The isolation ward wants a small four-wheeled service cart robot, so that meals, water and medicine reach a patient without a nurse going in. It has three open levels, and someone who can see it drives it from a phone. Our clinical engineering team will build ten a year, all for this ward, and repair them with hand tools. Aim for about €800 a cart in parts and bought-in work.

It carries 5 kg, which may all stand on any one level. Each level has to take the ward's medicine box, 300 x 236 x 46 mm, and the lower two need 230 mm of headroom for bottles. The top level should be 800 to 1,000 mm up, for a patient in bed. Keep it within 550 mm wide, 800 mm long and 16 kg empty, so that one person can lift it. It must turn round in a 1.2 m space, do at least 0.4 m/s on the level, and cope with 15 mm door sills and 1:12 ramps. It runs on 12 V, for an hour on a charge, and mustn't drive while plugged in. Put an emergency stop on each side, 700 to 1,000 mm up. The cart must halt within 150 mm of a press, ramps included, and wait for a new start command. The ward also has clamp-on sensor brackets for 16 mm round bar, up to 0.5 kg with the sensor, so give them an upright bar to clamp to. Everything gets wiped with disinfectant.

Our workshop has the usual lathe, mills, welding bench, saws, CNC router and desktop printers. Outside we can get castings, mouldings, machining, sheet metal, tube work, powder printing, springs, circuit boards and coatings.

# The design

## From the ward to the loads

Loaded, the cart weighs 14.0 + 5 = 19.0 kg, or 186 N. With the load on the top level, and the empty cart's centre of gravity estimated at 0.40 m, the whole balances at (14.0 × 0.40 + 5 × 1.0) / 19.0 = 0.56 m.

I plan to stop from 0.49 m/s in 0.08 m on the level, by braking the motors into resistors. Such a brake bites hardest at first: 0.49² / 0.08 = 3 m/s². That tips the cart with 19.0 × 3 × 0.56 = 32 N m. This stop, the ramp, the sill and the turn on the spot shape the undercarriage.

## Four driven wheels with a sprung tail

| Layout | At the limits | Result |
|---|---|---|
| Two driven wheels, two 75 mm casters sharing the load | To climb 15 mm a caster needs 30 / 22.5 = 1.33 times its load: 124 N for the pair. The driven pair grips with 0.7 × 93 = 65 N | Stuck at the sill |
| Four driven wheels, no casters | The rear axle must lie 32 / 186 = 172 mm behind the body's middle, a 400 mm wheelbase. Skidding round takes 0.7 × 46 × 200/209 × 0.07 = 2.2 N m a wheel | Too near the motor's limit |
| 280 mm wheelbase, rigid rear casters | At the foot of a 1:12 ramp, casters 300 mm behind the rear axle must rise 25 mm | Rear wheels lift |
| 280 mm wheelbase, sprung rear casters | 0.7 × 39 × 140/209 × 0.07 = 1.3 N m a wheel to turn | Chosen |

The front axle is 228 mm ahead of the body's middle and resists 186 × 0.228 = 42 N m. The rear axle, 52 mm behind, resists only 10 N m, so the casters catch a stop in reverse. Even with their wheels swung forward they touch 268 mm behind the middle: 50 N m, or about 40 once the arms reach their stops and the cart leans. Down a 1:12 ramp the slope can add up to 15.5 × 0.56 = 9 N m, 41 in all. That is barely under the 42 going forward and over the 40 in reverse, so neither direction is shown safe there. The first bite must be worked out on the slope, and speed down ramps limited if it is too hard.

Each caster hangs on a trailing arm. A 4 N/mm spring, compressed 11 mm, gives 44 × 90/362 = 11 N at the wheel; the arm's weight makes that about 15 N. The wheel can rise 28 mm and drop 9 mm between solid stops.

## Motor and gearbox

A 6,000 rpm motor through 90:1 turns a 140 mm wheel at 67 rpm, or 0.49 m/s. Each drive gives 0.7 N m rated and 2.5 N m at its 2.5 A limit.

- 1:12 ramp: 186/12 × 0.07/4 = 0.27 N m, plus rolling drag.
- Turning on the spot: 1.3 N m, about 1.4 A. The motor fuses hold 1 A and trip from 1.8 A, so turns must be short. The fuse's trip curve must show that it lasts a half turn, or a larger one is needed.
- Rear wheels on the sill: once the casters hang clear, each carries 186 × 228/243 / 2 = 87 N, which needs 87 × 0.037 = 3.2 N m. The front pair's push takes off 0.2, leaving 3.0 N m. That is beyond the limit, so the cart must meet a sill rolling. More current wouldn't surely start it from rest: on a tyre too stiff to give at the edge, the lever is 43 mm, not 37, and the wheel needs a grip of about 43/55 = 0.78, where I count on 0.7. A cart stopped against a sill must back off and take a run. The driver's instructions must say both.

On a hard floor the wheel runs on a 15 mm band of smooth tape, 0.4 mm proud of the lugs.

The wheel has no bearings of its own. At 87 N the gearbox's output bush sees 87 × 70.5/18 = 341 N, or 5.2 MPa, and the tail bush 13 MPa. The shaft bends at 87 × 47 / 21 = 195 MPa. Separate axle bearings would cost more in every wheel, but this stays open: a run at a sill adds a blow, and neither the permitted side load nor the shaft's fatigue strength is known. The gearmotor's maker must confirm both, or each wheel needs those bearings.

A hose clamp holds each gearbox in a printed saddle. An acetal plate on the gearbox face takes the torque into two screws 24 mm from the axis: 2.5 / (2 × 0.024) = 52 N each.

## Legs and caster arms

Each side is a right-angled V of 22 × 2 mm square tube between two 3 mm gussets. The wheel load bends a leg by 87 × 110 / 964 = 10 MPa, and the wheel's outboard offset adds about 6. Plain M5 bolts in 5.5 mm holes, 22 mm apart, could let a wheel wander some 7 mm either way. So each bolt runs inside an 8 mm spring pin that fills its hole.

The caster arms use tube of the same section. A hard stop in reverse can put about 75 N on each caster: 75 × 177 / 670 = 20 MPa at the spring bolt's hole.

## Body and bar

The price aim decides the body: flat 12 mm plywood, routed and screwed. Folded metal needs more set-ups and joining, and moulds never pay at ten a year. The shelves have stub tenons in the side panels, and the lid of the base box is the lowest level. The 16 mm bar is screwed to the rear wall and steadied by a hole in the middle shelf.

An 8 mm beech guard rail runs along the front and rear of each level, pressed dry into 7.95 mm blind holes in the side panels. Without it, goods would need a friction of 0.31 to stay put in a hard stop. Its top is 13 mm above the level; bottles leave 258 − 230 = 28 mm. In that stop 5 kg pushes the middle of a rail with 15 N: 15 × 336 / 4 / 50 = 25 MPa, and beech breaks at about 100. The lid lies on the front wall, so that it can slide out under its rail.

| Pieces | Material | Process, and what it asks |
|---|---|---|
| Panels, shelves, lid, walls, floor | Plywood, painted | Routed; inside corners 3.5 mm or more |
| Cleats | Beech | Sawn, drilled |
| Guard rails | Beech, painted | Sawn from 8 mm dowel; ends left bare |
| Legs, bar, arm hangers | Aluminium 6063-T6 | Sawn from stock sections, drilled |
| Caster arms | Aluminium 6061-T4 | Bent at a 66 mm radius, drilled |
| Gussets, battery straps | Aluminium 5052-H32 | Laser-cut, bent at inner radii of 3 and 2 mm |
| Backing strips | Steel DC01 | Laser-cut, zinc-plated; one shape for both sides |
| Motor plates; battery pad | Acetal; foam | Laser-cut |
| Saddles, spring cups | PA12 | Powder-printed; tunnels need no support |
| Stop pods, bar block and post | PETG | Filament-printed, flat face down |
| Hubs | Brass C360 | Turned from hexagon bar |
| Arm springs | Spring steel | Wound |
| Controller, two bridge boards | FR4 | Etched, soldered |

Gearmotors, wheels, casters, battery, switches and connectors are bought.

## Power, stops and leads

A 12 V 7 Ah lead battery holds 84 Wh. Counting on 60% at a mean 25 W gives 2 h. It is cheaper than lithium, and its 2.1 kg sits low.

Either stop button opens the supply relay and both bridge boards' relays, so one welded contact doesn't defeat it. A latch then waits for a new start. The charger's third pin holds the drives off.

Coiled motor leads pass 13 mm holes in the floor, with slit grommets and ties above. Stop leads run down covered grooves in the side panels; their 2-way and 3-way plugs can't change places.

## Building and repairing it

Floor fittings come first, then caster arms, leg frames and drives. Boards, leads and battery follow, then one side panel, the shelves, guard rails and walls, and the other side. Stops, bar and lid finish it. For service, four screws free the lid, which lifts a little by finger slots and slides forward under its guard rail. A wheel comes off with one screw.

## Check against the brief

- **Driving by phone:** not shown; the Wi-Fi module's software isn't part of this design and has yet to be written and tested.
- **Size:** met; 482 mm over the tyres, 688 mm with casters trailing.
- **Empty mass:** 14.0 kg estimated; to be weighed.
- **Levels:** met; 336 × 251 mm clear at the tightest, 258 mm headroom, 245 mm over the guard rails, top at 900 mm.
- **5 kg on any level:** strength met; 49 × 336 / 4 / 6,250 = 0.7 MPa at the lid's notch, where birch plywood breaks above 30. A shelf sags about 0.2 mm.
- **Turning space:** about 1.0 m, if it pivots about the middle of the wheelbase; to be tested.
- **Speed:** 0.49 m/s unloaded, 0.44 at 10.8 V; to be tested loaded.
- **1:12 ramps:** torque suffices on paper, tipping in a stop is open; to be tested.
- **15 mm sills:** missed from a standstill, 3.0 N m against 2.5; to be tested rolling.
- **12 V, one hour:** 2 h estimated; to be tested.
- **No driving on charge:** met, if the charger's plug is wired to link the third pin to minus.
- **Stop buttons:** met, 840 mm up on both sides.
- **Halt in 150 mm:** 0.08 m estimated on the level, to be tested. Missed on 1:12: it slows within 0.12 m, then creeps at 0.01 m/s, because there is no holding brake. Spring-applied brakes on the rear motors must hold 186/12 × 0.07 = 1.1 N m at the wheels between them. They must set by themselves within a second of the relays opening, or 0.13 m, but only after the motors have slowed the cart: at full speed they would add 15.5 × 0.56 = 9 N m to the 32, and in reverse the casters catch only about 40.
- **New start after a stop:** the latch provides it; the Wi-Fi module's software must respect it.
- **Bar for brackets:** met; 0.5 kg held 100 mm out bends it by 490 / 377 = 1.3 MPa, and 6063-T6 yields at about 170.
- **Disinfectant:** paint to be tested, as are the polycarbonate stop buttons, which some disinfectants crack; if so, another make must be fitted. Motors are unsealed and lugged tyres are slow to clean: wipe, don't hose. Motor covers and smooth tyres have still to be found.
- **Hand-tool repair:** met; leg pins need a hammer and drift.
- **€800:** not costed; parts, bought-in work, brakes and strips must be priced before release. Flat plywood, stock tube, lead battery and catalogue drives serve it.

Other weak spots: nothing senses obstacles, and pushing against one at shelf height can tip the cart. Contact strips across the front and rear must cut the drive toward the obstacle; their reach and trip force are to be tested. The guard rails keep goods from sliding off, but not a tall bottle from tipping, and things under 5 mm thick can slip beneath them. The model still lacks a higher rail or a bottle crate.

Open points, not yet in the model that follows:

- **Brakes, contact strips:** no release without them; they add mass and cost. The motors have no rear shaft to carry a brake, so another rear gearmotor must be found. The strips need mounts that reach past the front tyres, which stand 298 − 145 = 153 mm ahead of the shelves.
- **Run at a sill:** to go into the driver's instructions before release, and to be tested on the first cart, loaded and with a low battery. The ward must be asked whether a run will do; if not, the cart needs stronger gearmotors, and larger wheels for grip.

design.py (build123d, millimetres) builds the pieces and their assembly, and ends with product, the parts list, where each made piece names the folder of its shop programs. Its other words: bodies: what moves as one, the first standing still; joins: how the copies of a body hold; joints: a tree, each at 0 in the pose drawn; after: joints that move first; holds_by: the pair that keeps a setting, or hand, or load; lifted: off the floor for this move; stops: copies that meet at the end of a range; couples: gears, screws, belts and cables; rolls: how it runs on the floor; springs: their two ends; cables: drawn only; order: each copy with the way it comes from, and how far; show: about six seconds of the product at work; along: threaded on before the wire is fixed; carries: the load of its use; yearly: how many are made in a year; spec: the ratings, loads, sizes and flows of such a product; drives: what moves each axis; tools: tool points with their payload. Part 1 of 3:

FILE: design.py
"""Ward service cart robot: a three-level shelf body on four driven wheels, with two sprung trailing casters."""
import math

from build123d import *

# The robot faces -y, so its own left side is +x.

# Body: 12 mm birch plywood, painted white
BODY_W, BODY_D, BODY_H, BODY_Z = 360, 290, 700, 245
BOARD = 12
BOX_H = 110
MIDDLE_Z, TOP_Z = 630, 900
INNER_W, INNER_D = BODY_W - 2 * BOARD, BODY_D - 2 * BOARD
FLOOR_Z, LID_Z = BODY_Z + BOARD, BODY_Z + BOX_H - BOARD
TENON_W, TENON_L, HOUSING_DEPTH, HOUSING_PLAY = 160, 3.5, 4, 0.5  # stopped housings
ROUTER_R = 3.5
HOUSING_L = TENON_W + 4 * ROUTER_R + 1
LID_GAP = 1.5
CLEAT_W, CLEAT_H, CLEAT_L, CLEAT_Y, CLEAT_SCREWS = 22, 20, 96, 84, (-26, 12)  # one in each corner
SHELF_SCREW_Y, WALL_SCREW_Z = 110, (30, 80)
LID_SCREW_X, LID_SCREW_Y = (INNER_W - CLEAT_W) / 2, 114
# A slot in each side lets two fingers under the lid, to ease it off the walls and forward under its guard rail
FINGER_W, FINGER_UNDER, FINGER_LIFT, FINGER_R = 60, 22, 10, 6
WOOD_CLEAR, WOOD_SINK, WOOD_PILOT, WOOD_PILOT_DEPTH = 4, 7.2, 2.5, 21
INSERT_D, INSERT_L, INSERT_PILOT, INSERT_DEPTH = 7, 10, 5.5, 13
M3_CLEAR, M4_CLEAR, M5_CLEAR, M8_CLEAR, M4_SINK = 3.4, 4.5, 5.5, 8.5, 9.2
LEVELS = (BOARD / 2, MIDDLE_Z - BODY_Z - BOARD / 2, TOP_Z - BODY_Z - BOARD / 2)
SIDE_SCREWS = [
    *[(level, s * SHELF_SCREW_Y) for level in LEVELS for s in (-1, 1)],
    *[(z, s * (BODY_D - BOARD) / 2) for z in WALL_SCREW_Z for s in (-1, 1)],
    *[(BOX_H - BOARD - CLEAT_H / 2, s * (CLEAT_Y + y)) for s in (-1, 1) for y in CLEAT_SCREWS],
]

# A guard rail along the front and rear of each level, pressed into blind holes in the side panels; the rear ones pass just behind the rod
GUARD_D, GUARD_GRIP, GUARD_Y, GUARD_UP, GUARD_DEPTH = 8, 0.05, 138, 9, 8
GUARD_L = INNER_W + 2 * GUARD_DEPTH - 1
GUARDS = [(level + GUARD_UP, s * GUARD_Y) for level in (BODY_Z + BOX_H, MIDDLE_Z, TOP_Z) for s in (-1, 1)]

# A stop button at hand height on the outside of each side panel, within the width of the tyres; its lead runs down a covered groove
STOP_Y, STOP_Z, STOP_LEAD_D, STOP_ENTRY_Z, STOP_ENTRY_D = 124, 840, 3, 300, 12
STOP_THREAD, STOP_HOLE, STOP_DEPTH, STOP_TAG_Y = 16, 16.3, 17, 4  # 16.3 is the IEC 60947-5-1 hole
POD_L, POD_W, POD_H, POD_WALL, POD_R, POD_ROOM, POD_SCREW_SUNK = 70, 42, 12, 3, 8, 28, 1
POD_SCREWS = [(x, y) for x in (-25, 25) for y in (-10, 10)]
POD_PILOT_DEPTH, GROOVE_W, GROOVE_DEPTH, COVER_W, COVER_T = 9.5, 6, 6, 18, 0.5
COVER_L = STOP_Z - POD_L / 2 - STOP_ENTRY_Z + STOP_ENTRY_D

# Wheels and legs: each side is a right-angled V of square tube
WHEEL_D, WHEEL_W, TRACK, WHEELBASE = 140, 64, 418, 280
TUBE, TUBE_WALL, TUBE_R, LEG_X, LEG_ANGLE = 22, 2, 1, 138, 45
APEX_Y = -88
APEX_Z = WHEEL_D / 2 + WHEELBASE / 2 * math.tan(math.radians(LEG_ANGLE))
LEG_REACH = WHEELBASE / 2 / math.cos(math.radians(LEG_ANGLE))
SADDLE_L, SADDLE_W, SADDLE_T, SADDLE_LIP = 41, 40, 31, 3
LEG_GAP = 1  # between the front leg's upper end and the rear leg
FRONT_LEG_L, REAR_LEG_L = round(LEG_REACH - TUBE / 2 - SADDLE_L) - LEG_GAP, 173
LEG_BOLTS = (20, 42)  # along each leg from the apex
# Each bolt runs in a spring pin through both gussets and the tube, which sets the leg's angle without play
LEG_PIN_D, LEG_PIN_WALL, LEG_PIN_SLIT = 8, 0.75, 1.5
LEG_HOLES = [round(LEG_REACH - SADDLE_L) - b for b in LEG_BOLTS]
SPIGOT, SPIGOT_L, SPIGOT_SCREW = 17.5, 30, 16
GUSSET_T, GUSSET_R, GUSSET_TOP_W, GUSSET_W, GUSSET_H, GUSSET_NECK, GUSSET_FLANGE = 3, 3, 56, 80, 75, 18, 24  # side view
GUSSET_CORNER, FLANGE_CORNER = 10, 3
CLINCH_D, CLINCH_IN, CLINCH_Y = 6.4, 14, 18
GUSSET_X = (LEG_X - TUBE / 2, LEG_X + TUBE / 2 + GUSSET_T)
GUSSET_HOLES = [(s * b * math.cos(math.radians(LEG_ANGLE)), BODY_Z - APEX_Z + b * math.sin(math.radians(LEG_ANGLE))) for s in (-1, 1) for b in LEG_BOLTS]
GUSSET_SCREWS = [(x - CLINCH_IN, APEX_Y + s * CLINCH_Y) for x in GUSSET_X for s in (-1, 1)]

# Casters, 75 mm with an M8 stem, on bent stays
CASTER_D, CASTER_W, CASTER_H, CASTER_TRAIL, CASTER_Y = 75, 24, 100, 42, 310
CASTER_POSE = (180, -90)
STAY_Y, STAY_Z, STAY_TOP_L, STAY_FOOT_L, STAY_ANGLE, STAY_R = -26, 206, 156, 63, 55, 66
STAY_DROP = STAY_Z - TUBE / 2 - CASTER_H
STAY_SLOPE_L = (STAY_DROP - 2 * STAY_R * (1 - math.cos(math.radians(STAY_ANGLE)))) / math.sin(math.radians(STAY_ANGLE))
STAY_RUN = 2 * STAY_R * math.sin(math.radians(STAY_ANGLE)) + STAY_SLOPE_L * math.cos(math.radians(STAY_ANGLE))
STAY_L = STAY_TOP_L + STAY_RUN + STAY_FOOT_L
# Each stay is a sprung trailing arm. Its caster bears 15 N on the level and 22 N when it has risen by 28, and can drop by 9,
# so all four driven wheels keep their load on a 15 mm sill and at the foot of a 1:12 ramp
PIVOT_Y, PIVOT_D, BUSH_D, BUSH_L, BUSH_FLANGE_D, BUSH_FLANGE_T, BUSH_PLAY, BUSH_GRIP = -10, 8, 10, 4, 15, 1, 0.05, 0.04
HANGER_W, HANGER_H, HANGER_WALL, HANGER_L, HANGER_SCREW = 30, 50, 2.5, 56, 18
SPRING_Y, SPRING_D, SPRING_WIRE, SPRING_COILS, SPRING_FREE = 80, 16, 1.6, 5.5, 36  # 4 N/mm
CUP_D, CUP_BORE, CUP_H, CUP_FLOOR, GUIDE_L, GUIDE_HOLE, DROOP_GAP = 22, 18, 20, 3, 80, 8.5, 2.5
SPRING_Z, DROOP_Z = STAY_Z + TUBE / 2, STAY_Z - TUBE / 2 - DROOP_GAP
SPRING_L = BODY_Z - CUP_FLOOR - SPRING_Z
HANGER_SCREWS = [(LEG_X, PIVOT_Y + s * HANGER_SCREW) for s in (-1, 1)]
STAY_SCREWS = [*HANGER_SCREWS, (LEG_X, SPRING_Y)]
STRIP_T, STRIP_EDGE = 2, 10
# The caster's stem clamps the tube through a spacer, which drops in through one wall and bears on the other
M8_SPACER, SPACER_PLAY = 12, 0.2
WASHER_D, WASHER_T = 15, 1.2  # ISO 7093 for M5
PLUG_L, PLUG_RIBS, RIB_T, PLUG_GRIP = 9, (2.5, 5, 7.5), 0.6, 0.5  # end plugs of the tubes

# Gearmotor: z runs outward from the gearbox face, x up the leg
FACE_X = 156
GEARBOX_D, GEARBOX_L, GEARBOX_WALL = 37, 28, 1.5
FACE_PCD, BOSS_D, BOSS_L = 31, 12, 6  # face of the centre-shaft 37 mm gearbox (GA37, not the offset GB37): six M3 holes
SHAFT_D, SHAFT_L, SHAFT_FLAT = 6, 21, 5.5
CAN_D, CAN_L, CAN_WALL, CAP_L, TAG_R, TAG_L = 35.8, 33, 1, 2.5, 13, 4
CAN_END = -GEARBOX_L - CAN_L
LEG_OFFSET = LEG_X - FACE_X
PINION_TEETH, PIN_D, ROTOR_SHAFT, ROTOR_D, ROTOR_L = 12, 1.5, 2, 23, 14
ROTOR_Z = -GEARBOX_L - 14
STAGES = ((0.3, 40), (0.3, 36), (0.35, 36), (0.4, 36))  # module and wheel teeth from the motor out, 90:1
STAGE_Z = ((-25.2, -22.7), (-22.2, -18.7), (-14.8, -11.6), (-11.2, -5.2))
BASE_Z, PARTITION_Z, FRONT_Z, SPLIT_Z = -25.5, (-18, -15), -5, -12
# The two bushes carry the wheel: at 47 N, 3 MPa in the output bush and 7 MPa in the tail bush
TAIL_D, TAIL_BUSH_D, TAIL_Z = 4, 6, -20
CENTRES = [m * (PINION_TEETH + z) / 2 for m, z in STAGES]
SECOND_GEAR_R = 9
PLATE_T, PLATE_W, PLATE_UP, PLATE_DOWN, PLATE_CORNER = 4, 40, 25, 20, 6
PLATE_BORE, KEY_CLEAR, KEY_PILOT, KEY_DEPTH = BOSS_D + 0.3, 3.2, 2.3, 12
FACE_SCREWS = [(FACE_PCD / 2 * math.cos(math.radians(a)), FACE_PCD / 2 * math.sin(math.radians(a))) for a in (30, 150, 210, 330)]
KEY_SCREWS = [(19.5, s * 14.5) for s in (-1, 1)]
BAND_W, BAND_T, BAND_TOP, BAND_R, BAND_Z = 12, 0.7, 33, 14, -16.5
TIE_W, TIE_T, TIE_Z, TIE_TAIL = 3, 1, -47, 85
LEAD_D, COIL_R = 4, 6.5

# Hub and wheel; the hexagon is the usual 12 mm wheel drive
HUB_Z, HUB_L, HUB_D, HUB_HEX, HUB_HEX_L, HUB_BORE_L, HUB_CHAMFER = 6.5, 30, 11.8, 12, 8, 16, 0.5
HUB_SETS, SET_D, SET_L = (5, 11), 3, 4  # two set screws on the shaft's flat
HUB_CORNER = 7.2  # radius that clears the hexagon's corners
WHEEL_Z = TRACK / 2 - FACE_X
RIM_D, RIM_FLANGE_D, RIM_W, RIM_WEB, RIM_SPOKES = 76, 82, 52, 5, 10
TREAD_PITCHES, LUG_H, TAPE_W, TAPE_T = 20, 3, 15, 0.4

# Rod and its fitting; the rod stands upright on the centre line, steadied by a hole in the middle shelf
ROD_D, ROD_WALL, ROD_TOP = 16, 4, 795
ROD_Z = BODY_Z + 2  # it goes in from below, through a notch in the floor
ROD_Y = INNER_D / 2 - ROD_D / 2
NOTCH_W, ROD_HOLE = 19, 18
BLOCK_W, BLOCK_H, BLOCK_Z, BLOCK_WRAP = 46, 20, 379, 5
POST_T, POST_W, POST_HEAD_W, POST_HEAD_DROP = 5, 20, 42, 17
ROD_SCREW_Z = (300, 330, BLOCK_Z)

# Compartment box
CASE_W, CASE_D, CASE_H, CASE_WALL, CASE_SKIRT, CASE_X = 300, 236, 46, 1.2, 9, 10
CASE_COLUMNS, CASE_ROWS, CATCH_X, CATCH_W = 6, 4, 95, 38

# Inside the base box
BATTERY_L, BATTERY_W, BATTERY_H, BATTERY_Y = 151, 94, 65, -53  # standard 12 V 7 Ah case, on its side
BATTERY_TAGS = [(62, BATTERY_W / 2 + 3, z) for z in (54, 14)]
BATTERY_SEAT, BATTERY_SEAT_DEPTH = (BATTERY_L + 1.6, BATTERY_W + 1.6), 7  # the case is 1 over size at most
PAD_T, PAD_SQUEEZE = 6, 2
BATTERY_Z = FLOOR_Z - BATTERY_SEAT_DEPTH + PAD_T - PAD_SQUEEZE
STRAP_T, STRAP_R, STRAP_W, STRAP_FOOT, STRAP_HOLE = 2, 2, 20, 20, 13
STRAP_SPAN, STRAP_H = BATTERY_L + 5, BATTERY_Z + BATTERY_H - FLOOR_Z
STRAP_Y = [BATTERY_Y + s * 27 for s in (-1, 1)]
STRAP_SCREWS = [(s * (STRAP_SPAN / 2 + STRAP_HOLE), y) for y in STRAP_Y for s in (-1, 1)]
GROMMET_HOLE, GROMMET_D, GROMMET_GRIP, GROMMET_SLIT = 13, 16, 0.3, 0.2  # a motor's plug, 11.6 across corners, passes the bare hole
GROMMETS = [(151, -122), (-88, -120), (-75, 12), (157, -48)]
SWITCH_AT, SWITCH_HOLE, SWITCH_RECESS, RECESS_DEPTH = (-41, -116), 12.5, (33, 20), 8
PANEL_Z = 305
VENT_X, VENT_W, VENT_DEPTH = 45, 30, 7
FUSE_X, JACK_X, JACK_PIN_R = 40, -40, 3.5
PANEL_HOLES = {"fuse holder": (FUSE_X, 13, 24), "charge socket": (JACK_X, 16.5, 30)}  # place, hole, recess
PANEL_T = BOARD - RECESS_DEPTH
PCB_T, PCB_CORNER, PCB_HOLE, PCB_INSET, STANDOFF_L = 1.6, 3, 3.2, 5, 12
PCB_Z = FLOOR_Z + STANDOFF_L
CONTROLLER, CONTROLLER_AT = (100, 76), (0, 58)
BRIDGE, BRIDGE_AT = (68, 100), [(s * 88, 78) for s in (1, -1)]
# Sockets on the boards: kind, place of pin 1, angle
CONTROLLER_SOCKETS = {
    "J1": ("Power", 31, -19, 180), "J2": ("Power", 31, -31, 180), "J3": ("Power", -31, -31, 0),
    "J4": ("Stop", 7, 4.5, 0), "J5": ("Signal", 4.5, 19.4, 90), "J6": ("Signal", -43, 14.3, 90),
    "J7": ("Stop feed", 17, 4.5, 0), "J8": ("Charger", -43, -4, -90),
}
BRIDGE_SOCKETS = {"J1": ("Power", -12, 44, 180), "J2": ("Signal", 12, 44, 0), "J3": ("Motor", -16, -42, 0), "J4": ("Motor", 12, -42, 0)}
SOCKET_PINS = {"Power": (2, 5), "Motor": (2, 3.96), "Charger": (4, 3.96), "Signal": (4, 2.5), "Stop": (2, 2.5), "Stop feed": (3, 2.5)}  # XT30, JST VH, JST XH
PIN_HOLES = {"Power": 1.8, "Motor": 1.7, "Charger": 1.7}
PLUG_TOP = {"Power": 18, "Motor": 16.5, "Charger": 16.5, "Signal": 10, "Stop": 10, "Stop feed": 10}

UP = (Align.CENTER, Align.CENTER, Align.MIN)
DOWN = (Align.CENTER, Align.CENTER, Align.MAX)


def polar(r, degrees):
    return r * math.cos(math.radians(degrees)), r * math.sin(math.radians(degrees))


def opposite_angle(a, b, c):
    """The angle between sides a and b of a triangle."""
    return math.degrees(math.acos((a * a + b * b - c * c) / (2 * a * b)))


def pcb_holes(size, at=(0, 0)):
    return [(at[0] + sx * (size[0] / 2 - PCB_INSET), at[1] + sy * (size[1] / 2 - PCB_INSET)) for sx in (-1, 1) for sy in (-1, 1)]


def both_sides(points):
    return [(s * x, y) for s in (1, -1) for x, y in points]


STANDOFFS = pcb_holes(CONTROLLER, CONTROLLER_AT) + [p for at in BRIDGE_AT for p in pcb_holes(BRIDGE, at)]
SECOND_GEAR_ANGLE = opposite_angle(CENTRES[3], SECOND_GEAR_R, CENTRES[2])
FIRST_GEAR_ANGLE = SECOND_GEAR_ANGLE + opposite_angle(SECOND_GEAR_R, CENTRES[0], CENTRES[1])
GEAR_AT = [(0, 0), polar(CENTRES[0], FIRST_GEAR_ANGLE), polar(SECOND_GEAR_R, SECOND_GEAR_ANGLE), (CENTRES[3], 0), (0, 0)]  # rotor to output


def half_section(*points):
    """A section of (radius, z) points, to be revolved about z."""
    with BuildSketch(Plane.XZ) as section:
        Polygon(*points, align=None)
    return section.sketch


def hexagon(across_flats, z=0):
    with BuildSketch(Plane.XY.offset(z)) as section:
        RegularPolygon(across_flats / 2, 6, major_radius=False)
    return section.sketch


def ring(outer, inner, z=0):
    with BuildSketch(Plane.XY.offset(z)) as section:
        Circle(outer / 2)
        Circle(inner / 2, mode=Mode.SUBTRACT)
    return section.sketch


# ---------------------------------------------------------------- Body

def deck_outline(depth, notched=False):
    """A shelf or the floor, with a stub tenon at each end."""
    with BuildSketch() as outline:
        Rectangle(INNER_W, depth)
        Rectangle(INNER_W + 2 * TENON_L, TENON_W)
        roots = [v for v in outline.vertices() if abs(abs(v.X) - INNER_W / 2) < 0.01 and abs(abs(v.Y) - TENON_W / 2) < 0.01]
        fillet(roots, ROUTER_R)
        if notched:
            with Locations((0, ROD_Y + BOARD * 2)):
                SlotCenterToCenter(BOARD * 4, NOTCH_W, rotation=90, mode=Mode.SUBTRACT)
    return outline.sketch


def lid_outline():
    with BuildSketch() as outline:
        with Locations((0, BODY_D / 2)):
            Rectangle(INNER_W - 2 * LID_GAP, BODY_D, align=(Align.CENTER, Align.MAX))
        with Locations((0, ROD_Y + BOARD * 2)):
            SlotCenterToCenter(BOARD * 4, NOTCH_W, rotation=90, mode=Mode.SUBTRACT)
    return outline.sketch


def edge_pilots(places):
    """Pilot holes in both ends of a board, for the screws through the side panels."""
    return [Plane((s * INNER_W / 2, y, BOARD / 2), z_dir=(s, 0, 0)) for s in (-1, 1) for y in places]


def housing_outlines():
    """The rebate for the floor and the housings for the two shelves."""
    with BuildSketch(Plane.XY.offset(BOARD)) as outlines:
        RectangleRounded(2 * BOARD, HOUSING_L, ROUTER_R)
        with Locations(*[(level, 0) for level in LEVELS[1:]]):
            RectangleRounded(BOARD + HOUSING_PLAY, HOUSING_L, ROUTER_R)
    return outlines.sketch


def finger_outline():
    with BuildSketch() as outline:
        with Locations((LID_Z - BODY_Z - FINGER_UNDER, 0)):
            RectangleRounded(FINGER_UNDER + FINGER_LIFT, FINGER_W, FINGER_R, align=(Align.MIN, Align.CENTER))
    return outline.sketch


def make_left_side_panel():
    """Drawn flat with its inner face up; x is the height."""
    with BuildPart() as panel:
        Box(BODY_H, BODY_D, BOARD, align=(Align.MIN, Align.CENTER, Align.MIN))
        extrude(housing_outlines(), -HOUSING_DEPTH, mode=Mode.SUBTRACT)
        extrude(finger_outline(), BOARD, mode=Mode.SUBTRACT)
        with Locations(*[(z - BODY_Z, y, BOARD) for z, y in GUARDS]):
            Cylinder((GUARD_D - GUARD_GRIP) / 2, GUARD_DEPTH, align=DOWN, mode=Mode.SUBTRACT)
        with Locations(*[Plane((x, y, 0), z_dir=(0, 0, -1)) for x, y in SIDE_SCREWS]):
            CounterSinkHole(WOOD_CLEAR / 2, WOOD_SINK / 2, counter_sink_angle=90)
        # Recess for the stop button, groove for its lead, and the hole that its plug passes
        with Locations((STOP_Z - BODY_Z, STOP_Y)):
            Cylinder(POD_ROOM / 2, RECESS_DEPTH, align=UP, mode=Mode.SUBTRACT)
            with Locations(*POD_SCREWS):
                Cylinder(WOOD_PILOT / 2, POD_PILOT_DEPTH, align=UP, mode=Mode.SUBTRACT)
        with Locations((STOP_ENTRY_Z - BODY_Z, STOP_Y)):
            Box(STOP_Z - STOP_ENTRY_Z, GROOVE_W, GROOVE_DEPTH, align=(Align.MIN, Align.CENTER, Align.MIN), mode=Mode.SUBTRACT)
            Hole(STOP_ENTRY_D / 2)
    return panel.part


def make_right_side_panel():
    with BuildPart() as panel:
        add(make_left_side_panel())
        mirror(about=Plane.XZ, mode=Mode.REPLACE)
    return panel.part


def make_stop_pod():
    """The yellow ground of a stop button; z = 0 lies on the side panel."""
    with BuildPart() as pod:
        with BuildSketch():
            RectangleRounded(POD_L, POD_W, POD_R)
        extrude(amount=POD_H)
        chamfer(pod.edges().group_by(Axis.Z)[-1], 1)
        Cylinder(POD_ROOM / 2, POD_H - POD_WALL, align=UP, mode=Mode.SUBTRACT)
        Hole(STOP_HOLE / 2)
        with Locations(*[(*p, POD_H) for p in POD_SCREWS]):
            CounterSinkHole(WOOD_CLEAR / 2, WOOD_SINK / 2 + POD_SCREW_SUNK, counter_sink_angle=90)
    return pod.part


def make_shelf(holds_rod=False):
    with BuildPart() as shelf:
        extrude(deck_outline(BODY_D), BOARD)
        if holds_rod:
            with Locations((0, ROD_Y)):
                Hole(ROD_HOLE / 2)
        with Locations(*edge_pilots((-SHELF_SCREW_Y, SHELF_SCREW_Y))):
            Hole(WOOD_PILOT / 2, WOOD_PILOT_DEPTH)
    return shelf.part


def make_top_shelf():
    return make_shelf()


def make_middle_shelf():
    return make_shelf(holds_rod=True)


FLOOR_HOLES = {
    "standoffs": (M3_CLEAR, STANDOFFS),
    "gussets and stays": (M5_CLEAR, both_sides(GUSSET_SCREWS + STAY_SCREWS)),
    "strap inserts": (INSERT_PILOT, STRAP_SCREWS),
}


def make_box_floor():
    with BuildPart() as floor:
        extrude(deck_outline(INNER_D, notched=True), BOARD)
        for diameter, places in (*FLOOR_HOLES.values(), (GROMMET_HOLE, GROMMETS), (SWITCH_HOLE, [SWITCH_AT])):
            with Locations(*places):
                Hole(diameter / 2)
        for place, size, depth in ((SWITCH_AT, SWITCH_RECESS, RECESS_DEPTH), ((0, BATTERY_Y), BATTERY_SEAT, BATTERY_SEAT_DEPTH)):
            with BuildSketch(Plane.XY.offset(BOARD)):
                with Locations(place):
                    RectangleRounded(*size, ROUTER_R)
            extrude(amount=-depth, mode=Mode.SUBTRACT)
        with Locations(*edge_pilots((-SHELF_SCREW_Y, SHELF_SCREW_Y))):
            Hole(WOOD_PILOT / 2, WOOD_PILOT_DEPTH)
    return floor.part


def make_box_front():
    """Drawn flat; y is the height."""
    with BuildPart() as front:
        Box(INNER_W, BOX_H - BOARD, BOARD, align=(Align.CENTER, Align.MIN, Align.MIN))
        with Locations(*edge_pilots(WALL_SCREW_Z)):
            Hole(WOOD_PILOT / 2, WOOD_PILOT_DEPTH)
    return front.part


def rear_outline():
    """Two notches under the lid vent the battery."""
    with BuildSketch() as outline:
        Rectangle(INNER_W, BOX_H - BOARD, align=(Align.CENTER, Align.MIN))
        with Locations(*[(s * VENT_X, BOX_H - BOARD) for s in (-1, 1)]):
            RectangleRounded(VENT_W, 2 * VENT_DEPTH, VENT_DEPTH - 1, mode=Mode.SUBTRACT)
    return outline.sketch


def make_box_rear():
    """Drawn flat with its inner face up, recessed behind the fuse holder and the charge socket."""
    with BuildPart() as rear:
        extrude(rear_outline(), BOARD)
        for x, hole, recess in PANEL_HOLES.values():
            with Locations((x, PANEL_Z - BODY_Z, BOARD)):
                CounterBoreHole(hole / 2, recess / 2, RECESS_DEPTH)
        with Locations(*[(0, z - BODY_Z) for z in ROD_SCREW_Z[:2]]):
            Hole(M4_CLEAR / 2)
        with Locations(*edge_pilots(WALL_SCREW_Z)):
            Hole(WOOD_PILOT / 2, WOOD_PILOT_DEPTH)
    return rear.part


def make_lid():
    with BuildPart() as lid:
        extrude(lid_outline(), BOARD)
        with Locations((0, 0, BOARD)), GridLocations(2 * LID_SCREW_X, 2 * LID_SCREW_Y, 2, 2):
            CounterSinkHole(M4_CLEAR / 2, M4_SINK / 2, counter_sink_angle=90)
    return lid.part


def make_guard_rail():
    with BuildPart() as rail:
        Cylinder(GUARD_D / 2, GUARD_L, rotation=(0, 90, 0))
    return rail.part


def make_cleat():
    with BuildPart() as cleat:
        Box(CLEAT_W, CLEAT_L, CLEAT_H)
        with Locations((0, LID_SCREW_Y - CLEAT_Y, CLEAT_H / 2)):
            Hole(INSERT_PILOT / 2, INSERT_DEPTH)
        with Locations(*[(0, y, 0) for y in CLEAT_SCREWS]):
            Cylinder(WOOD_PILOT / 2, CLEAT_W, rotation=(0, 90, 0), mode=Mode.SUBTRACT)
    return cleat.part


# ---------------------------------------------------------------- Chassis

def tube_section(plane):
    with BuildSketch(plane) as section:
        RectangleRounded(TUBE, TUBE, TUBE_R)
        Rectangle(TUBE - 2 * TUBE_WALL, TUBE - 2 * TUBE_WALL, mode=Mode.SUBTRACT)
    return section.sketch


def make_leg(length):
    """x runs up from the foot; the saddle's screw enters through the underside, at -y."""
    with BuildPart() as leg:
        extrude(tube_section(Plane.YZ), length)
        with Locations(*[(x, 0, TUBE / 2) for x in LEG_HOLES]):
            Hole(LEG_PIN_D / 2)
        with Locations(Plane((SPIGOT_SCREW, -TUBE / 2, 0), z_dir=(0, -1, 0))):
            Hole(M4_CLEAR / 2, 2 * TUBE_WALL)
    return leg.part


def make_front_leg():
    return make_leg(FRONT_LEG_L)


def make_rear_leg():
    return make_leg(REAR_LEG_L)


def gusset_outline(top):
    """The gusset's web, from y = top to its lower edge."""
    with BuildSketch() as outline:
        half = [(GUSSET_TOP_W / 2, top), (GUSSET_TOP_W / 2, GUSSET_NECK), (GUSSET_W / 2, GUSSET_H - 2 * GUSSET_CORNER), (GUSSET_W / 2, GUSSET_H)]
        Polygon(*half, *[(-x, y) for x, y in reversed(half)], align=None)
        fillet([v for v in outline.vertices() if v.Y > top + 1], GUSSET_CORNER)
    return outline.sketch


def make_gusset():
    """The web lies on z = 0 and hangs toward +y; the flange stands at y = 0."""
    bend = GUSSET_R + GUSSET_T
    with BuildPart() as gusset:
        extrude(gusset_outline(bend), GUSSET_T)
        with Locations(*GUSSET_HOLES):
            Hole(LEG_PIN_D / 2)
        with BuildSketch(Plane.YZ):
            with Locations((bend, bend)):
                Circle(bend)
                Circle(GUSSET_R, mode=Mode.SUBTRACT)
            Rectangle(bend, bend, align=Align.MIN, mode=Mode.INTERSECT)
            with Locations((0, bend)):
                Rectangle(GUSSET_T, GUSSET_FLANGE - bend, align=Align.MIN)
        extrude(amount=GUSSET_TOP_W / 2, both=True)
        fillet(gusset.edges().filter_by(Axis.Y).group_by(Axis.Z)[-1], FLANGE_CORNER)
        with Locations(*[Plane((s * CLINCH_Y, 0, CLINCH_IN), z_dir=(0, -1, 0)) for s in (-1, 1)]):
            Hole(CLINCH_D / 2, GUSSET_T)
    return gusset.part


def strip_outline():
    inner, outer = GUSSET_SCREWS[0][0] - STRIP_EDGE, LEG_X + STRIP_EDGE
    front, step, back = APEX_Y - CLINCH_Y - STRIP_EDGE, APEX_Y + CLINCH_Y + STRIP_EDGE, STAY_SCREWS[-1][1] + STRIP_EDGE
    with BuildSketch() as outline:
        Polygon((inner, front), (outer, front), (outer, back), (LEG_X - STRIP_EDGE, back), (LEG_X - STRIP_EDGE, step), (inner, step), align=None)
        fillet(outline.vertices(), STRIP_EDGE / 2)
        with Locations(*GUSSET_SCREWS, *STAY_SCREWS):
            Circle(M5_CLEAR / 2, mode=Mode.SUBTRACT)
    return outline.sketch


def make_backing_strip():
    with BuildPart() as strip:
        extrude(strip_outline(), STRIP_T)
    return strip.part


def make_caster_stay():
    """Starts at the origin, runs along +y and steps down to the caster."""
    with BuildPart() as stay:
        with BuildLine(Plane.YZ) as path:
            top = Line((0, 0), (STAY_TOP_L, 0))
            down = JernArc((STAY_TOP_L, 0), (1, 0), STAY_R, -STAY_ANGLE)
            slope = PolarLine(down @ 1, STAY_SLOPE_L, -STAY_ANGLE)
            level = JernArc(slope @ 1, slope % 1, STAY_R, STAY_ANGLE)
            Line(level @ 1, (STAY_L, -STAY_DROP))
        sweep(tube_section(Plane.XZ), path.wire())
        with Locations(Plane((0, PIVOT_Y - STAY_Y, 0), z_dir=(1, 0, 0))):
            Hole(BUSH_D / 2)
        with Locations((0, SPRING_Y - STAY_Y, 0)):
            Hole(GUIDE_HOLE / 2)
        with Locations((0, CASTER_Y - STAY_Y, TUBE / 2 - STAY_DROP)):
            CounterBoreHole(M8_CLEAR / 2, (M8_SPACER + SPACER_PLAY) / 2, TUBE / 2)
    return stay.part


def make_stay_hanger():
    """A length of channel along x, with its back on z = 0."""
    with BuildPart() as hanger:
        Box(HANGER_L, HANGER_W, HANGER_H, align=UP)
        with Locations((0, 0, HANGER_WALL)):
            Box(HANGER_L, HANGER_W - 2 * HANGER_WALL, HANGER_H, align=UP, mode=Mode.SUBTRACT)
        with Locations(*[(s * HANGER_SCREW, 0) for s in (-1, 1)], Plane((0, 0, BODY_Z - STAY_Z), z_dir=(0, 1, 0))):
            Hole(M5_CLEAR / 2)
    return hanger.part


def make_spring_cup():
    """Seats and guides the spring; its rim is the stay's upper stop."""
    with BuildPart() as cup:
        Cylinder(CUP_D / 2, CUP_H, align=UP)
        with Locations((0, 0, CUP_H)):
            CounterBoreHole(M5_CLEAR / 2, CUP_BORE / 2, CUP_H - CUP_FLOOR)
        chamfer(cup.edges().group_by(Axis.Z)[-1].sort_by(SortBy.RADIUS)[0], 0.5)
    return cup.part


def make_stay_spring():
    return make_sleeve(SPRING_D, SPRING_D - 2 * SPRING_WIRE, 0, SPRING_L)


def band_outline(grow):
    """The line that the hose clamp takes round the gearbox and through the saddle."""
    r = GEARBOX_D / 2
    touch = math.degrees(math.atan2(SADDLE_W / 2, SADDLE_LIP) + math.acos(r / math.hypot(SADDLE_W / 2, SADDLE_LIP)))
    half = [polar(r + grow, touch), (SADDLE_LIP, SADDLE_W / 2 + grow), (BAND_TOP + grow, SADDLE_W / 2 + grow)]
    with BuildSketch() as outline:
        with BuildLine():
            Polyline(*half, *[(x, -y) for x, y in reversed(half)])
            ThreePointArc(half[0], (-r - grow, 0), (half[0][0], -half[0][1]))
        make_face()
        fillet(outline.vertices().group_by(Axis.X)[-1], BAND_R + grow)
    return outline.sketch


def make_motor_saddle():
    with BuildPart() as saddle:
        with Locations((SADDLE_LIP, 0, 0)):
            Box(SADDLE_L - SADDLE_LIP, SADDLE_W, SADDLE_T, align=(Align.MIN, Align.CENTER, Align.MAX))
        chamfer(saddle.edges().group_by(Axis.X)[-1], 1)
        Hole(GEARBOX_D / 2)
        # Tunnel for the hose clamp
        with BuildSketch(Plane.XY.offset(BAND_Z)):
            with Locations((BAND_TOP - BAND_R, 0)):
                Rectangle(BAND_R + 3, SADDLE_W, align=(Align.MIN, Align.CENTER))
            add(band_outline(0), mode=Mode.SUBTRACT)
        extrude(amount=BAND_W / 2 + 0.5, both=True, mode=Mode.SUBTRACT)
        # Spigot into the leg, with a trapped M4 nut
        with Locations((SADDLE_L, 0, LEG_OFFSET)):
            Box(SPIGOT_L, SPIGOT, SPIGOT, align=(Align.MIN, Align.CENTER, Align.CENTER))
        chamfer(saddle.edges().group_by(Axis.X)[-1], 1)
        with BuildSketch(Plane((SADDLE_L + SPIGOT_SCREW, 0, LEG_OFFSET), x_dir=(0, 0, 1), z_dir=(0, 1, 0))) as trap:
            RegularPolygon(7.3 / 2, 6, major_radius=False)
            Rectangle(SPIGOT / 2, 7.3, align=(Align.MIN, Align.CENTER))
        extrude(amount=3.6 / 2, both=True, mode=Mode.SUBTRACT)
        with Locations((SADDLE_L + SPIGOT_SCREW, 0, LEG_OFFSET)):
            Cylinder(M4_CLEAR / 2, SPIGOT, rotation=(90, 0, 0), mode=Mode.SUBTRACT)
        with Locations(*KEY_SCREWS):
            Hole(KEY_PILOT / 2, KEY_DEPTH)
    return saddle.part


def plate_outline():
    with BuildSketch() as outline:
        with Locations(((PLATE_UP - PLATE_DOWN) / 2, 0)):
            RectangleRounded(PLATE_UP + PLATE_DOWN, PLATE_W, PLATE_CORNER)
        Circle(PLATE_BORE / 2, mode=Mode.SUBTRACT)
    return outline.sketch


def make_motor_plate():
    """Carries the gearbox's reaction torque and end thrust into the saddle."""
    with BuildPart() as plate:
        extrude(plate_outline(), PLATE_T)
        with Locations(*FACE_SCREWS):
            Hole(M3_CLEAR / 2)
        with Locations(*KEY_SCREWS):
            Hole(KEY_CLEAR / 2)
    return plate.part


def make_hub():
    with BuildPart() as hub:
        extrude(hexagon(HUB_HEX), HUB_L)
        corner, shoulder = HUB_CORNER, HUB_L - HUB_HEX_L
        revolve(half_section((0, 0), (HUB_D / 2 - HUB_CHAMFER, 0), (HUB_D / 2, HUB_CHAMFER), (HUB_D / 2, shoulder - (corner - HUB_D / 2)), (corner, shoulder),
                             (corner, HUB_L - (corner - HUB_D / 2)), (HUB_D / 2, HUB_L), (0, HUB_L)), Axis.Z, mode=Mode.INTERSECT)
        with Locations(Plane((0, 0, 0), z_dir=(0, 0, -1))):
            CounterSinkHole(SHAFT_D / 2, SHAFT_D / 2 + HUB_CHAMFER, HUB_BORE_L, 90)
        with Locations((0, 0, HUB_L)):
            CounterSinkHole(2, 2 + HUB_CHAMFER, HUB_L - HUB_BORE_L, 90)  # M4 for the wheel screw
        with Locations(*[(0, 0, z) for z in HUB_SETS]):
            Cylinder(SET_D / 2, HUB_D, rotation=(-90, 0, 0), align=UP, mode=Mode.SUBTRACT)  # M3 for the set screws
    return hub.part


# ---------------------------------------------------------------- Rod, battery holder, boards

def make_rod():
    with BuildPart() as rod:
        extrude(ring(ROD_D, ROD_D - 2 * ROD_WALL), ROD_TOP - ROD_Z)
        with Locations(*[(0, 0, z - ROD_Z) for z in ROD_SCREW_Z]):
            Cylinder(2, ROD_D, rotation=(-90, 0, 0), align=UP, mode=Mode.SUBTRACT)  # M4
    return rod.part


def make_rod_block():
    """The cream block behind the rod, with the rod's axis as z."""
    with BuildPart() as block:
        with BuildSketch():
            with Locations((0, ROD_D / 2 + BOARD)):
                RectangleRounded(BLOCK_W, BOARD + BLOCK_WRAP, 2, align=(Align.CENTER, Align.MAX))
            Circle(ROD_D / 2, mode=Mode.SUBTRACT)
        extrude(amount=BLOCK_H / 2, both=True)
        Cylinder(M4_CLEAR / 2, BLOCK_W, rotation=(90, 0, 0), mode=Mode.SUBTRACT)
    return block.part


def make_rod_post():
    """Drawn flat; y is the height above the lowest screw."""
    head = BLOCK_Z - ROD_SCREW_Z[0]
    with BuildPart() as post:
        with BuildSketch() as outline:
            with Locations((0, -POST_W / 2)):
                Rectangle(POST_W, head + POST_W / 2, align=(Align.CENTER, Align.MIN))
            with Locations((0, head - POST_HEAD_DROP)):
                Rectangle(POST_HEAD_W, POST_HEAD_DROP + BLOCK_H / 2 - 2, align=(Align.CENTER, Align.MIN))
            fillet(outline.vertices(), 2)
            with Locations(*[(0, z - ROD_SCREW_Z[0]) for z in ROD_SCREW_Z]):
                Circle(M4_CLEAR / 2, mode=Mode.SUBTRACT)
        extrude(amount=POST_T)
    return post.part


def make_battery_strap():
    inside, outside, tip = STRAP_SPAN / 2, STRAP_SPAN / 2 + STRAP_T, STRAP_SPAN / 2 + STRAP_FOOT
    with BuildPart() as strap:
        with BuildSketch(Plane.XZ) as section:
            Polygon((0, STRAP_H), (inside, STRAP_H), (inside, 0), (tip, 0), (tip, STRAP_T), (outside, STRAP_T), (outside, STRAP_H + STRAP_T), (0, STRAP_H + STRAP_T), align=None)
            for x, y, r in ((inside, STRAP_H, STRAP_R), (outside, STRAP_T, STRAP_R), (inside, 0, STRAP_R + STRAP_T), (outside, STRAP_H + STRAP_T, STRAP_R + STRAP_T)):
                fillet(section.vertices().sort_by_distance((x, y, 0))[0], r)
            mirror(about=Plane.YZ)
        extrude(amount=STRAP_W / 2, both=True)
        fillet([e for e in strap.edges().filter_by(Axis.Z) if abs(e.center().X) > tip - 1], FLANGE_CORNER)
        with Locations(*[(s * (inside + STRAP_HOLE), 0) for s in (-1, 1)]):
            Hole(M4_CLEAR / 2)
    return strap.part


def pad_outline():
    with BuildSketch() as outline:
        RectangleRounded(*BATTERY_SEAT, ROUTER_R)
    return outline.sketch


def make_battery_pad():
    with BuildPart() as pad:
        extrude(pad_outline(), PAD_T)
    return pad.part


def make_pcb(size, sockets):
    with BuildPart() as pcb:
        with BuildSketch():
            RectangleRounded(*size, PCB_CORNER)
            with Locations(*pcb_holes(size)):
                Circle(PCB_HOLE / 2, mode=Mode.SUBTRACT)
            for kind, x, y, angle in sockets.values():
                if kind in PIN_HOLES:
                    pins, pitch = SOCKET_PINS[kind]
                    with Locations(Location((x, y), angle)), Locations(*[(n * pitch, 0) for n in range(pins)]):
                        Circle(PIN_HOLES[kind] / 2, mode=Mode.SUBTRACT)
        extrude(amount=PCB_T)
    return pcb.part


def make_controller_board():
    return make_pcb(CONTROLLER, CONTROLLER_SOCKETS)


def make_bridge_board():
    return make_pcb(BRIDGE, BRIDGE_SOCKETS)


# ---------------------------------------------------------------- Bought: the gearmotor

def gear_outline(module, teeth, z):
    """Involute spur teeth of 20 degrees, the first one on +x."""
    pitch = module * teeth / 2
    base, tip, root = pitch * math.cos(math.radians(20)), pitch + module, pitch - 1.25 * module

    def half_tooth(r):
        roll = math.acos(min(base / r, 1))
        return math.degrees((math.pi / 2 - 0.06) / teeth + math.tan(math.radians(20)) - math.radians(20) - math.tan(roll) + roll)

    foot = half_tooth(base) * (0.85 if teeth < 17 else 1)
    with BuildSketch(Plane.XY.offset(z)) as outline:
        with BuildLine():
            for k in range(teeth):
                a, b = 360 * k / teeth, 360 * (k + 1) / teeth
                for s in (-1, 1):
                    ThreePointArc(polar(root, a + s * foot), polar(pitch, a + s * half_tooth(pitch)), polar(tip, a + s * half_tooth(tip)))
                Line(polar(tip, a - half_tooth(tip)), polar(tip, a + half_tooth(tip)))
                Line(polar(root, a + foot), polar(root, b - foot))
        make_face()
    return outline.sketch


def gear_phases():
    """The angle of each shaft, from rotor to output, at which its teeth lie in the next one's gaps."""
    phases = [0]
    for k in reversed(range(len(STAGES))):
        (px, py), (wx, wy) = GEAR_AT[k], GEAR_AT[k + 1]
        toward = math.degrees(math.atan2(py - wy, px - wx))
        phases.insert(0, toward + 180 - (180 - STAGES[k][1] * (toward - phases[0])) / PINION_TEETH)
    return phases


def make_compound_gear(stage):
    """The wheel of one stage with the pinion of the next."""
    (low, high), top = STAGE_Z[stage], STAGE_Z[stage + 1][1]
    if stage == 0:
        top = PARTITION_Z[0] - 0.3
    with BuildPart() as gear:
        extrude(gear_outline(*STAGES[stage], low), high - low)
        extrude(gear_outline(STAGES[stage + 1][0], PINION_TEETH, high), top - high)
        Hole(PIN_D / 2 + 0.02)
    return gear.part


def make_output_shaft():
    low, high = STAGE_Z[-1]
    r, tail = SHAFT_D / 2 - 0.015, TAIL_D / 2 - 0.02
    with BuildPart() as shaft:
        revolve(half_section((0, TAIL_Z), (tail, TAIL_Z), (tail, PARTITION_Z[1] + 0.1), (2.6, PARTITION_Z[1] + 0.1), (2.6, low), (r, low),
                             (r, SHAFT_L - 0.5), (r - 0.5, SHAFT_L), (0, SHAFT_L)), Axis.Z)
        extrude(gear_outline(*STAGES[-1], low), high - low)
        with Locations((0, SHAFT_FLAT - SHAFT_D / 2, SHAFT_L)):
            Box(SHAFT_D, SHAFT_D, 12, align=(Align.CENTER, Align.MIN, Align.MAX), mode=Mode.SUBTRACT)
    return shaft.part


def make_gearbox_base():
    with BuildPart() as base:
        extrude(ring(GEARBOX_D, 6, -GEARBOX_L), GEARBOX_L + BASE_Z)
        for (x, y), top in ((GEAR_AT[1], PARTITION_Z[1] - 1), (GEAR_AT[2], FRONT_Z + 2)):
            with Locations((x, y, BASE_Z)):
                Cylinder(PIN_D / 2, top - BASE_Z, align=UP)
    return base.part


def make_gearbox_middle():
    with BuildPart() as middle:
        extrude(ring(GEARBOX_D, GEARBOX_D - 2 * GEARBOX_WALL, BASE_Z), SPLIT_Z - BASE_Z)
        extrude(ring(GEARBOX_D - GEARBOX_WALL, TAIL_BUSH_D, PARTITION_Z[0]), PARTITION_Z[1] - PARTITION_Z[0])
        for place, diameter in ((GEAR_AT[1], PIN_D), (GEAR_AT[2], 5.6)):
            with Locations(place):
                Hole(diameter / 2)
        with Locations((*GEAR_AT[3], PARTITION_Z[1])):
            Cylinder(PIN_D / 2, FRONT_Z + 2 - PARTITION_Z[1], align=UP)
    return middle.part


def make_gearbox_front():
    r = GEARBOX_D / 2
    with BuildPart() as front:
        revolve(half_section((r - GEARBOX_WALL, SPLIT_Z), (r, SPLIT_Z), (r, -0.4), (r - 0.4, 0), (BOSS_D / 2, 0), (BOSS_D / 2, BOSS_L - 0.5), (BOSS_D / 2 - 0.5, BOSS_L),
                             (4, BOSS_L), (4, FRONT_Z), (r - GEARBOX_WALL, FRONT_Z)), Axis.Z)
        with PolarLocations(FACE_PCD / 2, 6, 30):
            Cylinder(1.5, -FRONT_Z, align=DOWN, mode=Mode.SUBTRACT)
        with Locations(*[(*p, FRONT_Z) for p in GEAR_AT[2:4]]):
            Cylinder(PIN_D / 2, 2.5, align=UP, mode=Mode.SUBTRACT)
    return front.part


def make_sleeve(outer, inner, start, end):
    with BuildPart() as sleeve:
        extrude(ring(outer, inner, start), end - start)
    return sleeve.part


def make_motor_can():
    r, z, bore = CAN_D / 2, -GEARBOX_L, ROTOR_SHAFT / 2 + 0.02
    with BuildPart() as can:
        revolve(half_section((bore, z + 2), (3, z + 2), (3, z), (r - 0.8, z), (r, z - 0.8), (r, CAN_END), (r - CAN_WALL, CAN_END), (r - CAN_WALL, z - CAN_WALL), (bore, z - CAN_WALL)), Axis.Z)
    return can.part


def make_motor_magnet():
    inner, outer, half = ROTOR_D / 2 + 0.5, CAN_D / 2 - CAN_WALL, ROTOR_L / 2 + 2
    with BuildPart() as magnet:
        revolve(half_section((inner, ROTOR_Z - half), (outer, ROTOR_Z - half), (outer, ROTOR_Z + half), (inner, ROTOR_Z + half)), Axis.Z, 130)
    return magnet.part


def make_brush_cap():
    r, back, bore = CAN_D / 2, CAN_END - CAP_L, ROTOR_SHAFT / 2 + 0.02
    with BuildPart() as cap:
        revolve(half_section((bore, CAN_END), (r - 0.5, CAN_END), (r - 0.5, back + 0.8), (r - 1.3, back), (5, back), (4.5, back - 2), (0, back - 2), (0, back - 1), (bore, back - 1)), Axis.Z)
        with PolarLocations(TAG_R, 2, 90):
            Box(0.6, 3, 4 * GEARBOX_L + 2 * CAN_L, mode=Mode.SUBTRACT)
    return cap.part


def make_motor_brush():
    """Solder tag, leaf and carbon in one."""
    back = CAN_END - CAP_L
    with BuildPart() as brush:
        with Locations((TAG_R, 0, back - TAG_L)):
            Box(0.6, 3, TAG_L + CAP_L + 5, align=UP)
        with Locations((3.55, 0, CAN_END + 2)):
            Box(TAG_R - 3.55, 3, 3, align=(Align.MIN, Align.CENTER, Align.MIN))
    return brush.part


def make_motor_capacitor():
    """100 nF disc, with a lead to each tag."""
    z = CAN_END - CAP_L - 2.6
    with BuildPart() as capacitor:
        with Locations((0, 0, z)):
            Cylinder(0.3, 2 * TAG_R - 0.6, rotation=(90, 0, 0))
        with Locations((0, 8.5, z)):
            Cylinder(2.5, 2)
    return capacitor.part


def armature_outline():
    with BuildSketch(Plane.XY.offset(ROTOR_Z)) as outline:
        Circle(ROTOR_D / 2)
        Circle(ROTOR_D / 2 - 1.8, mode=Mode.SUBTRACT)
        with PolarLocations(ROTOR_D / 2, 3, 60):
            Rectangle(6, 2.5, mode=Mode.SUBTRACT)
        with PolarLocations(5, 3):
            Rectangle(10, 3.5)
        Circle(3)
    return outline.sketch


def make_motor_rotor():
    low, high = STAGE_Z[0]
    with BuildPart() as rotor:
        extrude(armature_outline(), ROTOR_L / 2, both=True)
        with Locations((0, 0, CAN_END - CAP_L - 0.9)):
            Cylinder(ROTOR_SHAFT / 2, low - (CAN_END - CAP_L - 0.9), align=UP)
        extrude(gear_outline(STAGES[0][0], PINION_TEETH, low - 0.6), high - low + 0.6)
    return rotor.part


def make_motor_winding():
    """Three coils and the commutator."""
    with BuildPart() as winding:
        with BuildSketch(*[Plane((*polar(3.2, a), ROTOR_Z), x_dir=(0, 0, 1), z_dir=(*polar(1, a), 0)) for a in (0, 120, 240)]):
            RectangleRounded(ROTOR_L + 6, 9.5, 3)
            Rectangle(ROTOR_L, 3.5, mode=Mode.SUBTRACT)
        extrude(amount=5)
        extrude(ring(7, ROTOR_SHAFT, CAN_END + 0.2), ROTOR_Z - ROTOR_L / 2 - 1 - CAN_END)
    return winding.part


# ---------------------------------------------------------------- Bought: wheels, casters, clamps

def make_rim():
    """z = 0 is the wheel's middle plane, +z outward."""
    r, flange, w = RIM_D / 2, RIM_FLANGE_D / 2, RIM_W / 2
    seat = HUB_Z + HUB_L - WHEEL_Z
    with BuildPart() as rim:
        revolve(half_section((r - 2, -w), (flange, -w), (flange, 2 - w), (r, 2 - w), (r, w - 2), (flange, w - 2), (flange, w), (r - 2, w)), Axis.Z)
        with BuildSketch(Plane.XZ):
            Polygon((8, -4), (r - 1, w - 14), (r - 1, w - 2), (8, w - 8), align=None)
        spoke = extrude(amount=1.5, both=True, mode=Mode.PRIVATE)
        with PolarLocations(0, RIM_SPOKES):
            add(spoke)
        revolve(half_section((2.15, seat - 6), (10, seat - 6), (10, w - 7), (6, w - 7), (6, seat + RIM_WEB), (2.15, seat + RIM_WEB)), Axis.Z)
        extrude(hexagon(HUB_HEX + 0.1, seat), -6, mode=Mode.SUBTRACT)
    return rim.part


def tyre_section(crown, side, foot):
    """A solid section from the rim out: flat under the tape, gently crowned, then round over the shoulder."""
    flat = TAPE_W / 2 + 0.5
    with BuildSketch(Plane.XZ) as section:
        with BuildLine():
            crowned = TangentArc((crown, flat), (crown - 2, side - 12), tangent=(0, 1))
            shoulder = TangentArc(crowned @ 1, (crown - 14, side - 0.6), tangent=crowned % 1)
            TangentArc(shoulder @ 1, foot, tangent=shoulder % 1)
            Polyline(foot, (foot[0], 0), (crown, 0), (crown, flat))
        make_face()
        mirror(about=Plane.XZ)
    return section.sketch


CROWN_R = WHEEL_D / 2 - TAPE_T
TYRE_ROOM = (CROWN_R - LUG_H - 2, WHEEL_W / 2 - 4.5, (RIM_D / 2 + 4, RIM_W / 2 - 3))
# Each lug: its turn within one pitch, and its outline as (round the tyre, across it)
LUGS = (
    (0.1, [(-10, 3), (-1, 3), (7, 14.5), (-2, 16.5)]),
    (0.6, [(-3, 19.5), (5.5, 17.5), (3, 26), (3, 34), (-4, 34), (-6, 26)]),
    (0.08, [(-1, 22), (2.5, 22), (1.5, 34), (-2, 34)]),
)


def make_tyre():
    bead = (RIM_FLANGE_D / 2, RIM_W / 2 - 0.5)
    with BuildPart() as tyre:
        for side in (1, -1):
            for turn, outline in LUGS:
                angles = [(k + turn + (side < 0) / 2) * 360 / TREAD_PITCHES for k in range(TREAD_PITCHES)]
                with BuildSketch(*[Plane((*polar(RIM_D / 2 + 7, a), 0), x_dir=(*polar(1, a + 90), 0), z_dir=(*polar(1, a), 0)) for a in angles]):
                    Polygon(*[(t, side * w) for t, w in outline][::side], align=None)
                extrude(amount=WHEEL_D / 2 - RIM_D / 2)
        revolve(tyre_section(CROWN_R, WHEEL_W / 2, (47, WHEEL_W / 2 - 1)), Axis.Z, mode=Mode.INTERSECT)
        revolve(tyre_section(CROWN_R - LUG_H, WHEEL_W / 2 - 2.5, bead), Axis.Z)
        extrude(ring(RIM_FLANGE_D + 2, RIM_D), RIM_W / 2 - 2, both=True)
        extrude(ring(2 * CROWN_R, 2 * CROWN_R - 2 * LUG_H - 1), 2, both=True)
        revolve(tyre_section(*TYRE_ROOM), Axis.Z, mode=Mode.SUBTRACT)
        Cylinder(RIM_D / 2 + 5, RIM_W - 14, mode=Mode.SUBTRACT)
    return tyre.part


def make_tyre_foam():
    with BuildPart() as foam:
        revolve(tyre_section(*TYRE_ROOM), Axis.Z)
        extrude(ring(RIM_D + 10, RIM_D), RIM_W / 2 - 7, both=True)
    return foam.part


def make_hose_clamp_band():
    with BuildPart() as band:
        with BuildSketch():
            add(band_outline(BAND_T))
            add(band_outline(0), mode=Mode.SUBTRACT)
        extrude(amount=BAND_W / 2, both=True)
    return band.part


def make_hose_clamp_worm():
    """The worm in its housing lies on the underside of the leg."""
    y = -SADDLE_W / 2 - BAND_T
    with BuildPart() as worm:
        with BuildSketch(Plane.YZ.offset(SADDLE_LIP + 0.5)):
            with Locations((y - 4.8, 0)):
                Circle(4.5)
                Rectangle(4.8, BAND_W, align=(Align.MIN, Align.CENTER))
        extrude(amount=15)
        with BuildSketch(Plane.YZ.offset(SADDLE_LIP + 0.5)):
            with Locations((y - 4.8, 0)):
                RegularPolygon(3.5, 6, major_radius=False, rotation=30)
        extrude(amount=-6)
    return worm.part

def make_cable_tie():
    """Round the can and the lead, which lies on +x; the tail is left long."""
    r, lead = CAN_D / 2, (CAN_D + LEAD_D) / 2
    lean = math.degrees(math.acos((r - LEAD_D / 2) / lead))
    head = polar(r + 2.3, 50)
    with BuildPart() as tie:
        with BuildSketch():
            for grow, mode in ((TIE_T, Mode.ADD), (0, Mode.SUBTRACT)):
                on_can, on_lead = polar(r + grow, lean), polar(LEAD_D / 2 + grow, lean)
                with BuildLine():
                    ThreePointArc(on_can, (-r - grow, 0), (on_can[0], -on_can[1]))
                    ThreePointArc((lead + on_lead[0], on_lead[1]), (lead + LEAD_D / 2 + grow, 0), (lead + on_lead[0], -on_lead[1]))
                    for s in (-1, 1):
                        Line((on_can[0], s * on_can[1]), (lead + on_lead[0], s * on_lead[1]))
                make_face(mode=mode)
            with Locations(Location(head, -10)):
                Rectangle(TIE_TAIL, TIE_T, align=(Align.MIN, Align.CENTER))
        extrude(amount=TIE_W / 2, both=True)
        with Locations(Location(head, 50)):
            Box(4, 5, TIE_W + 2)
    return tie.part


def make_lead_tie():
    """Drawn tight round a lead just above its grommet, so that a pull doesn't reach the plug."""
    with BuildPart() as tie:
        extrude(ring(LEAD_D + 2 * TIE_T, LEAD_D), TIE_W)
        with Locations((LEAD_D / 2 + 0.3, 0, 0)):
            Box(4, 5, TIE_W + 2, align=(Align.MIN, Align.CENTER, Align.MIN))
    return tie.part


def make_caster_stem():
    """z = 0 is the face that bears on the stay."""
    with BuildPart() as stem:
        revolve(half_section((0, -13), (14, -13), (14, -11.1), (6, -11.1), (6, -5.9), (20, -5.9), (20, -4), (16, 0), (4, 0), (4, 34), (3, 35), (0, 35)), Axis.Z)
    return stem.part


def make_caster_fork():
    """The wheel trails toward +x."""
    axle, inside, sheet = CASTER_D / 2 - CASTER_H, CASTER_W / 2 + 2, 2
    with BuildPart() as fork:
        with BuildSketch(Plane.XZ) as cheek:
            Polygon((-18, -11), (-18, -20), (CASTER_TRAIL - 4, axle - 12), (CASTER_TRAIL + 10, axle - 6), (CASTER_TRAIL + 4, -19), (22, -11), align=None)
            fillet([v for v in cheek.vertices() if v.Y < -12], 6)
        extrude(amount=inside + sheet, both=True)
        with BuildSketch(Plane.XZ):
            Polygon((-30, -11), (14, -11), (14, -14), (22, -14), (CASTER_TRAIL + 2, -21), (80, -21), (80, -100), (-30, -100), align=None)
        extrude(amount=inside, both=True, mode=Mode.SUBTRACT)
        revolve(half_section((6.05, -11), (22, -11), (22, -8), (20, -6), (6.05, -6)), Axis.Z)
        with Locations(Plane((CASTER_TRAIL, 0, axle), z_dir=(0, 1, 0))):
            Cylinder(4, 2 * inside)
            for s in (-1, 1):
                with Locations((0, 0, s * (inside - 0.9))):
                    Cylinder(7, 1.8)
                with Locations((0, 0, s * (inside + sheet + 1.5))):
                    Cylinder(5.5, 3)
        with Locations((0, 0, -11)):
            Cylinder(14.5, 3, align=DOWN, mode=Mode.SUBTRACT)
    return fork.part


def make_caster_wheel():
    r, w = CASTER_D / 2 - 5, CASTER_W / 2
    with BuildPart() as wheel:
        half = [(4.05, w), (10, w), (12, w - 3), (r - 4, w - 3), (r - 2, w), (r, w)]
        revolve(half_section(*[(x, -z) for x, z in half], *reversed(half)), Axis.Z)
    return wheel.part


def make_caster_tread():
    with BuildPart() as tread:
        extrude(ring(CASTER_D, CASTER_D - 10), CASTER_W / 2, both=True)
        fillet(tread.edges().filter_by(GeomType.CIRCLE).group_by(SortBy.RADIUS)[-1], 4)
    return tread.part


def make_stay_bush():
    """z = 0 is the face of the flange that bears on the tube."""
    bore, seat, end = (PIVOT_D + BUSH_PLAY) / 2, (BUSH_D + BUSH_GRIP) / 2, BUSH_FLANGE_T - BUSH_L
    with BuildPart() as bush:
        revolve(half_section((bore, end), (seat - 0.3, end), (seat, end + 0.5), (seat, 0), (BUSH_FLANGE_D / 2, 0), (BUSH_FLANGE_D / 2, BUSH_FLANGE_T), (bore, BUSH_FLANGE_T)), Axis.Z)
    return bush.part


def make_leg_pin():
    """As it sits in its hole."""
    length = TUBE + 2 * GUSSET_T
    with BuildPart() as pin:
        extrude(ring(LEG_PIN_D, LEG_PIN_D - 2 * LEG_PIN_WALL), length / 2, both=True)
        chamfer(pin.edges().filter_by(GeomType.CIRCLE).group_by(SortBy.RADIUS)[-1], 0.4)
        Box(LEG_PIN_D, LEG_PIN_SLIT, length, align=(Align.MIN, Align.CENTER, Align.CENTER), mode=Mode.SUBTRACT)
    return pin.part


def make_tube_plug():
    """Four ribbed legs, larger than the bore, which bend back as it goes in."""
    bore = TUBE - 2 * TUBE_WALL
    with BuildPart() as plug:
        Box(TUBE, TUBE, 1.5, align=UP)
        chamfer(plug.edges().group_by(Axis.Z)[-1], 0.8)
        with PolarLocations(bore / 2 - 2, 4):
            Box(1, bore - 6, PLUG_L, align=(Align.MIN, Align.CENTER, Align.MAX))
            with Locations(*[(0, 0, -z) for z in PLUG_RIBS]):
                Box(2 + PLUG_GRIP / 2, bore - 6, RIB_T, align=(Align.MIN, Align.CENTER, Align.CENTER))
    return plug.part
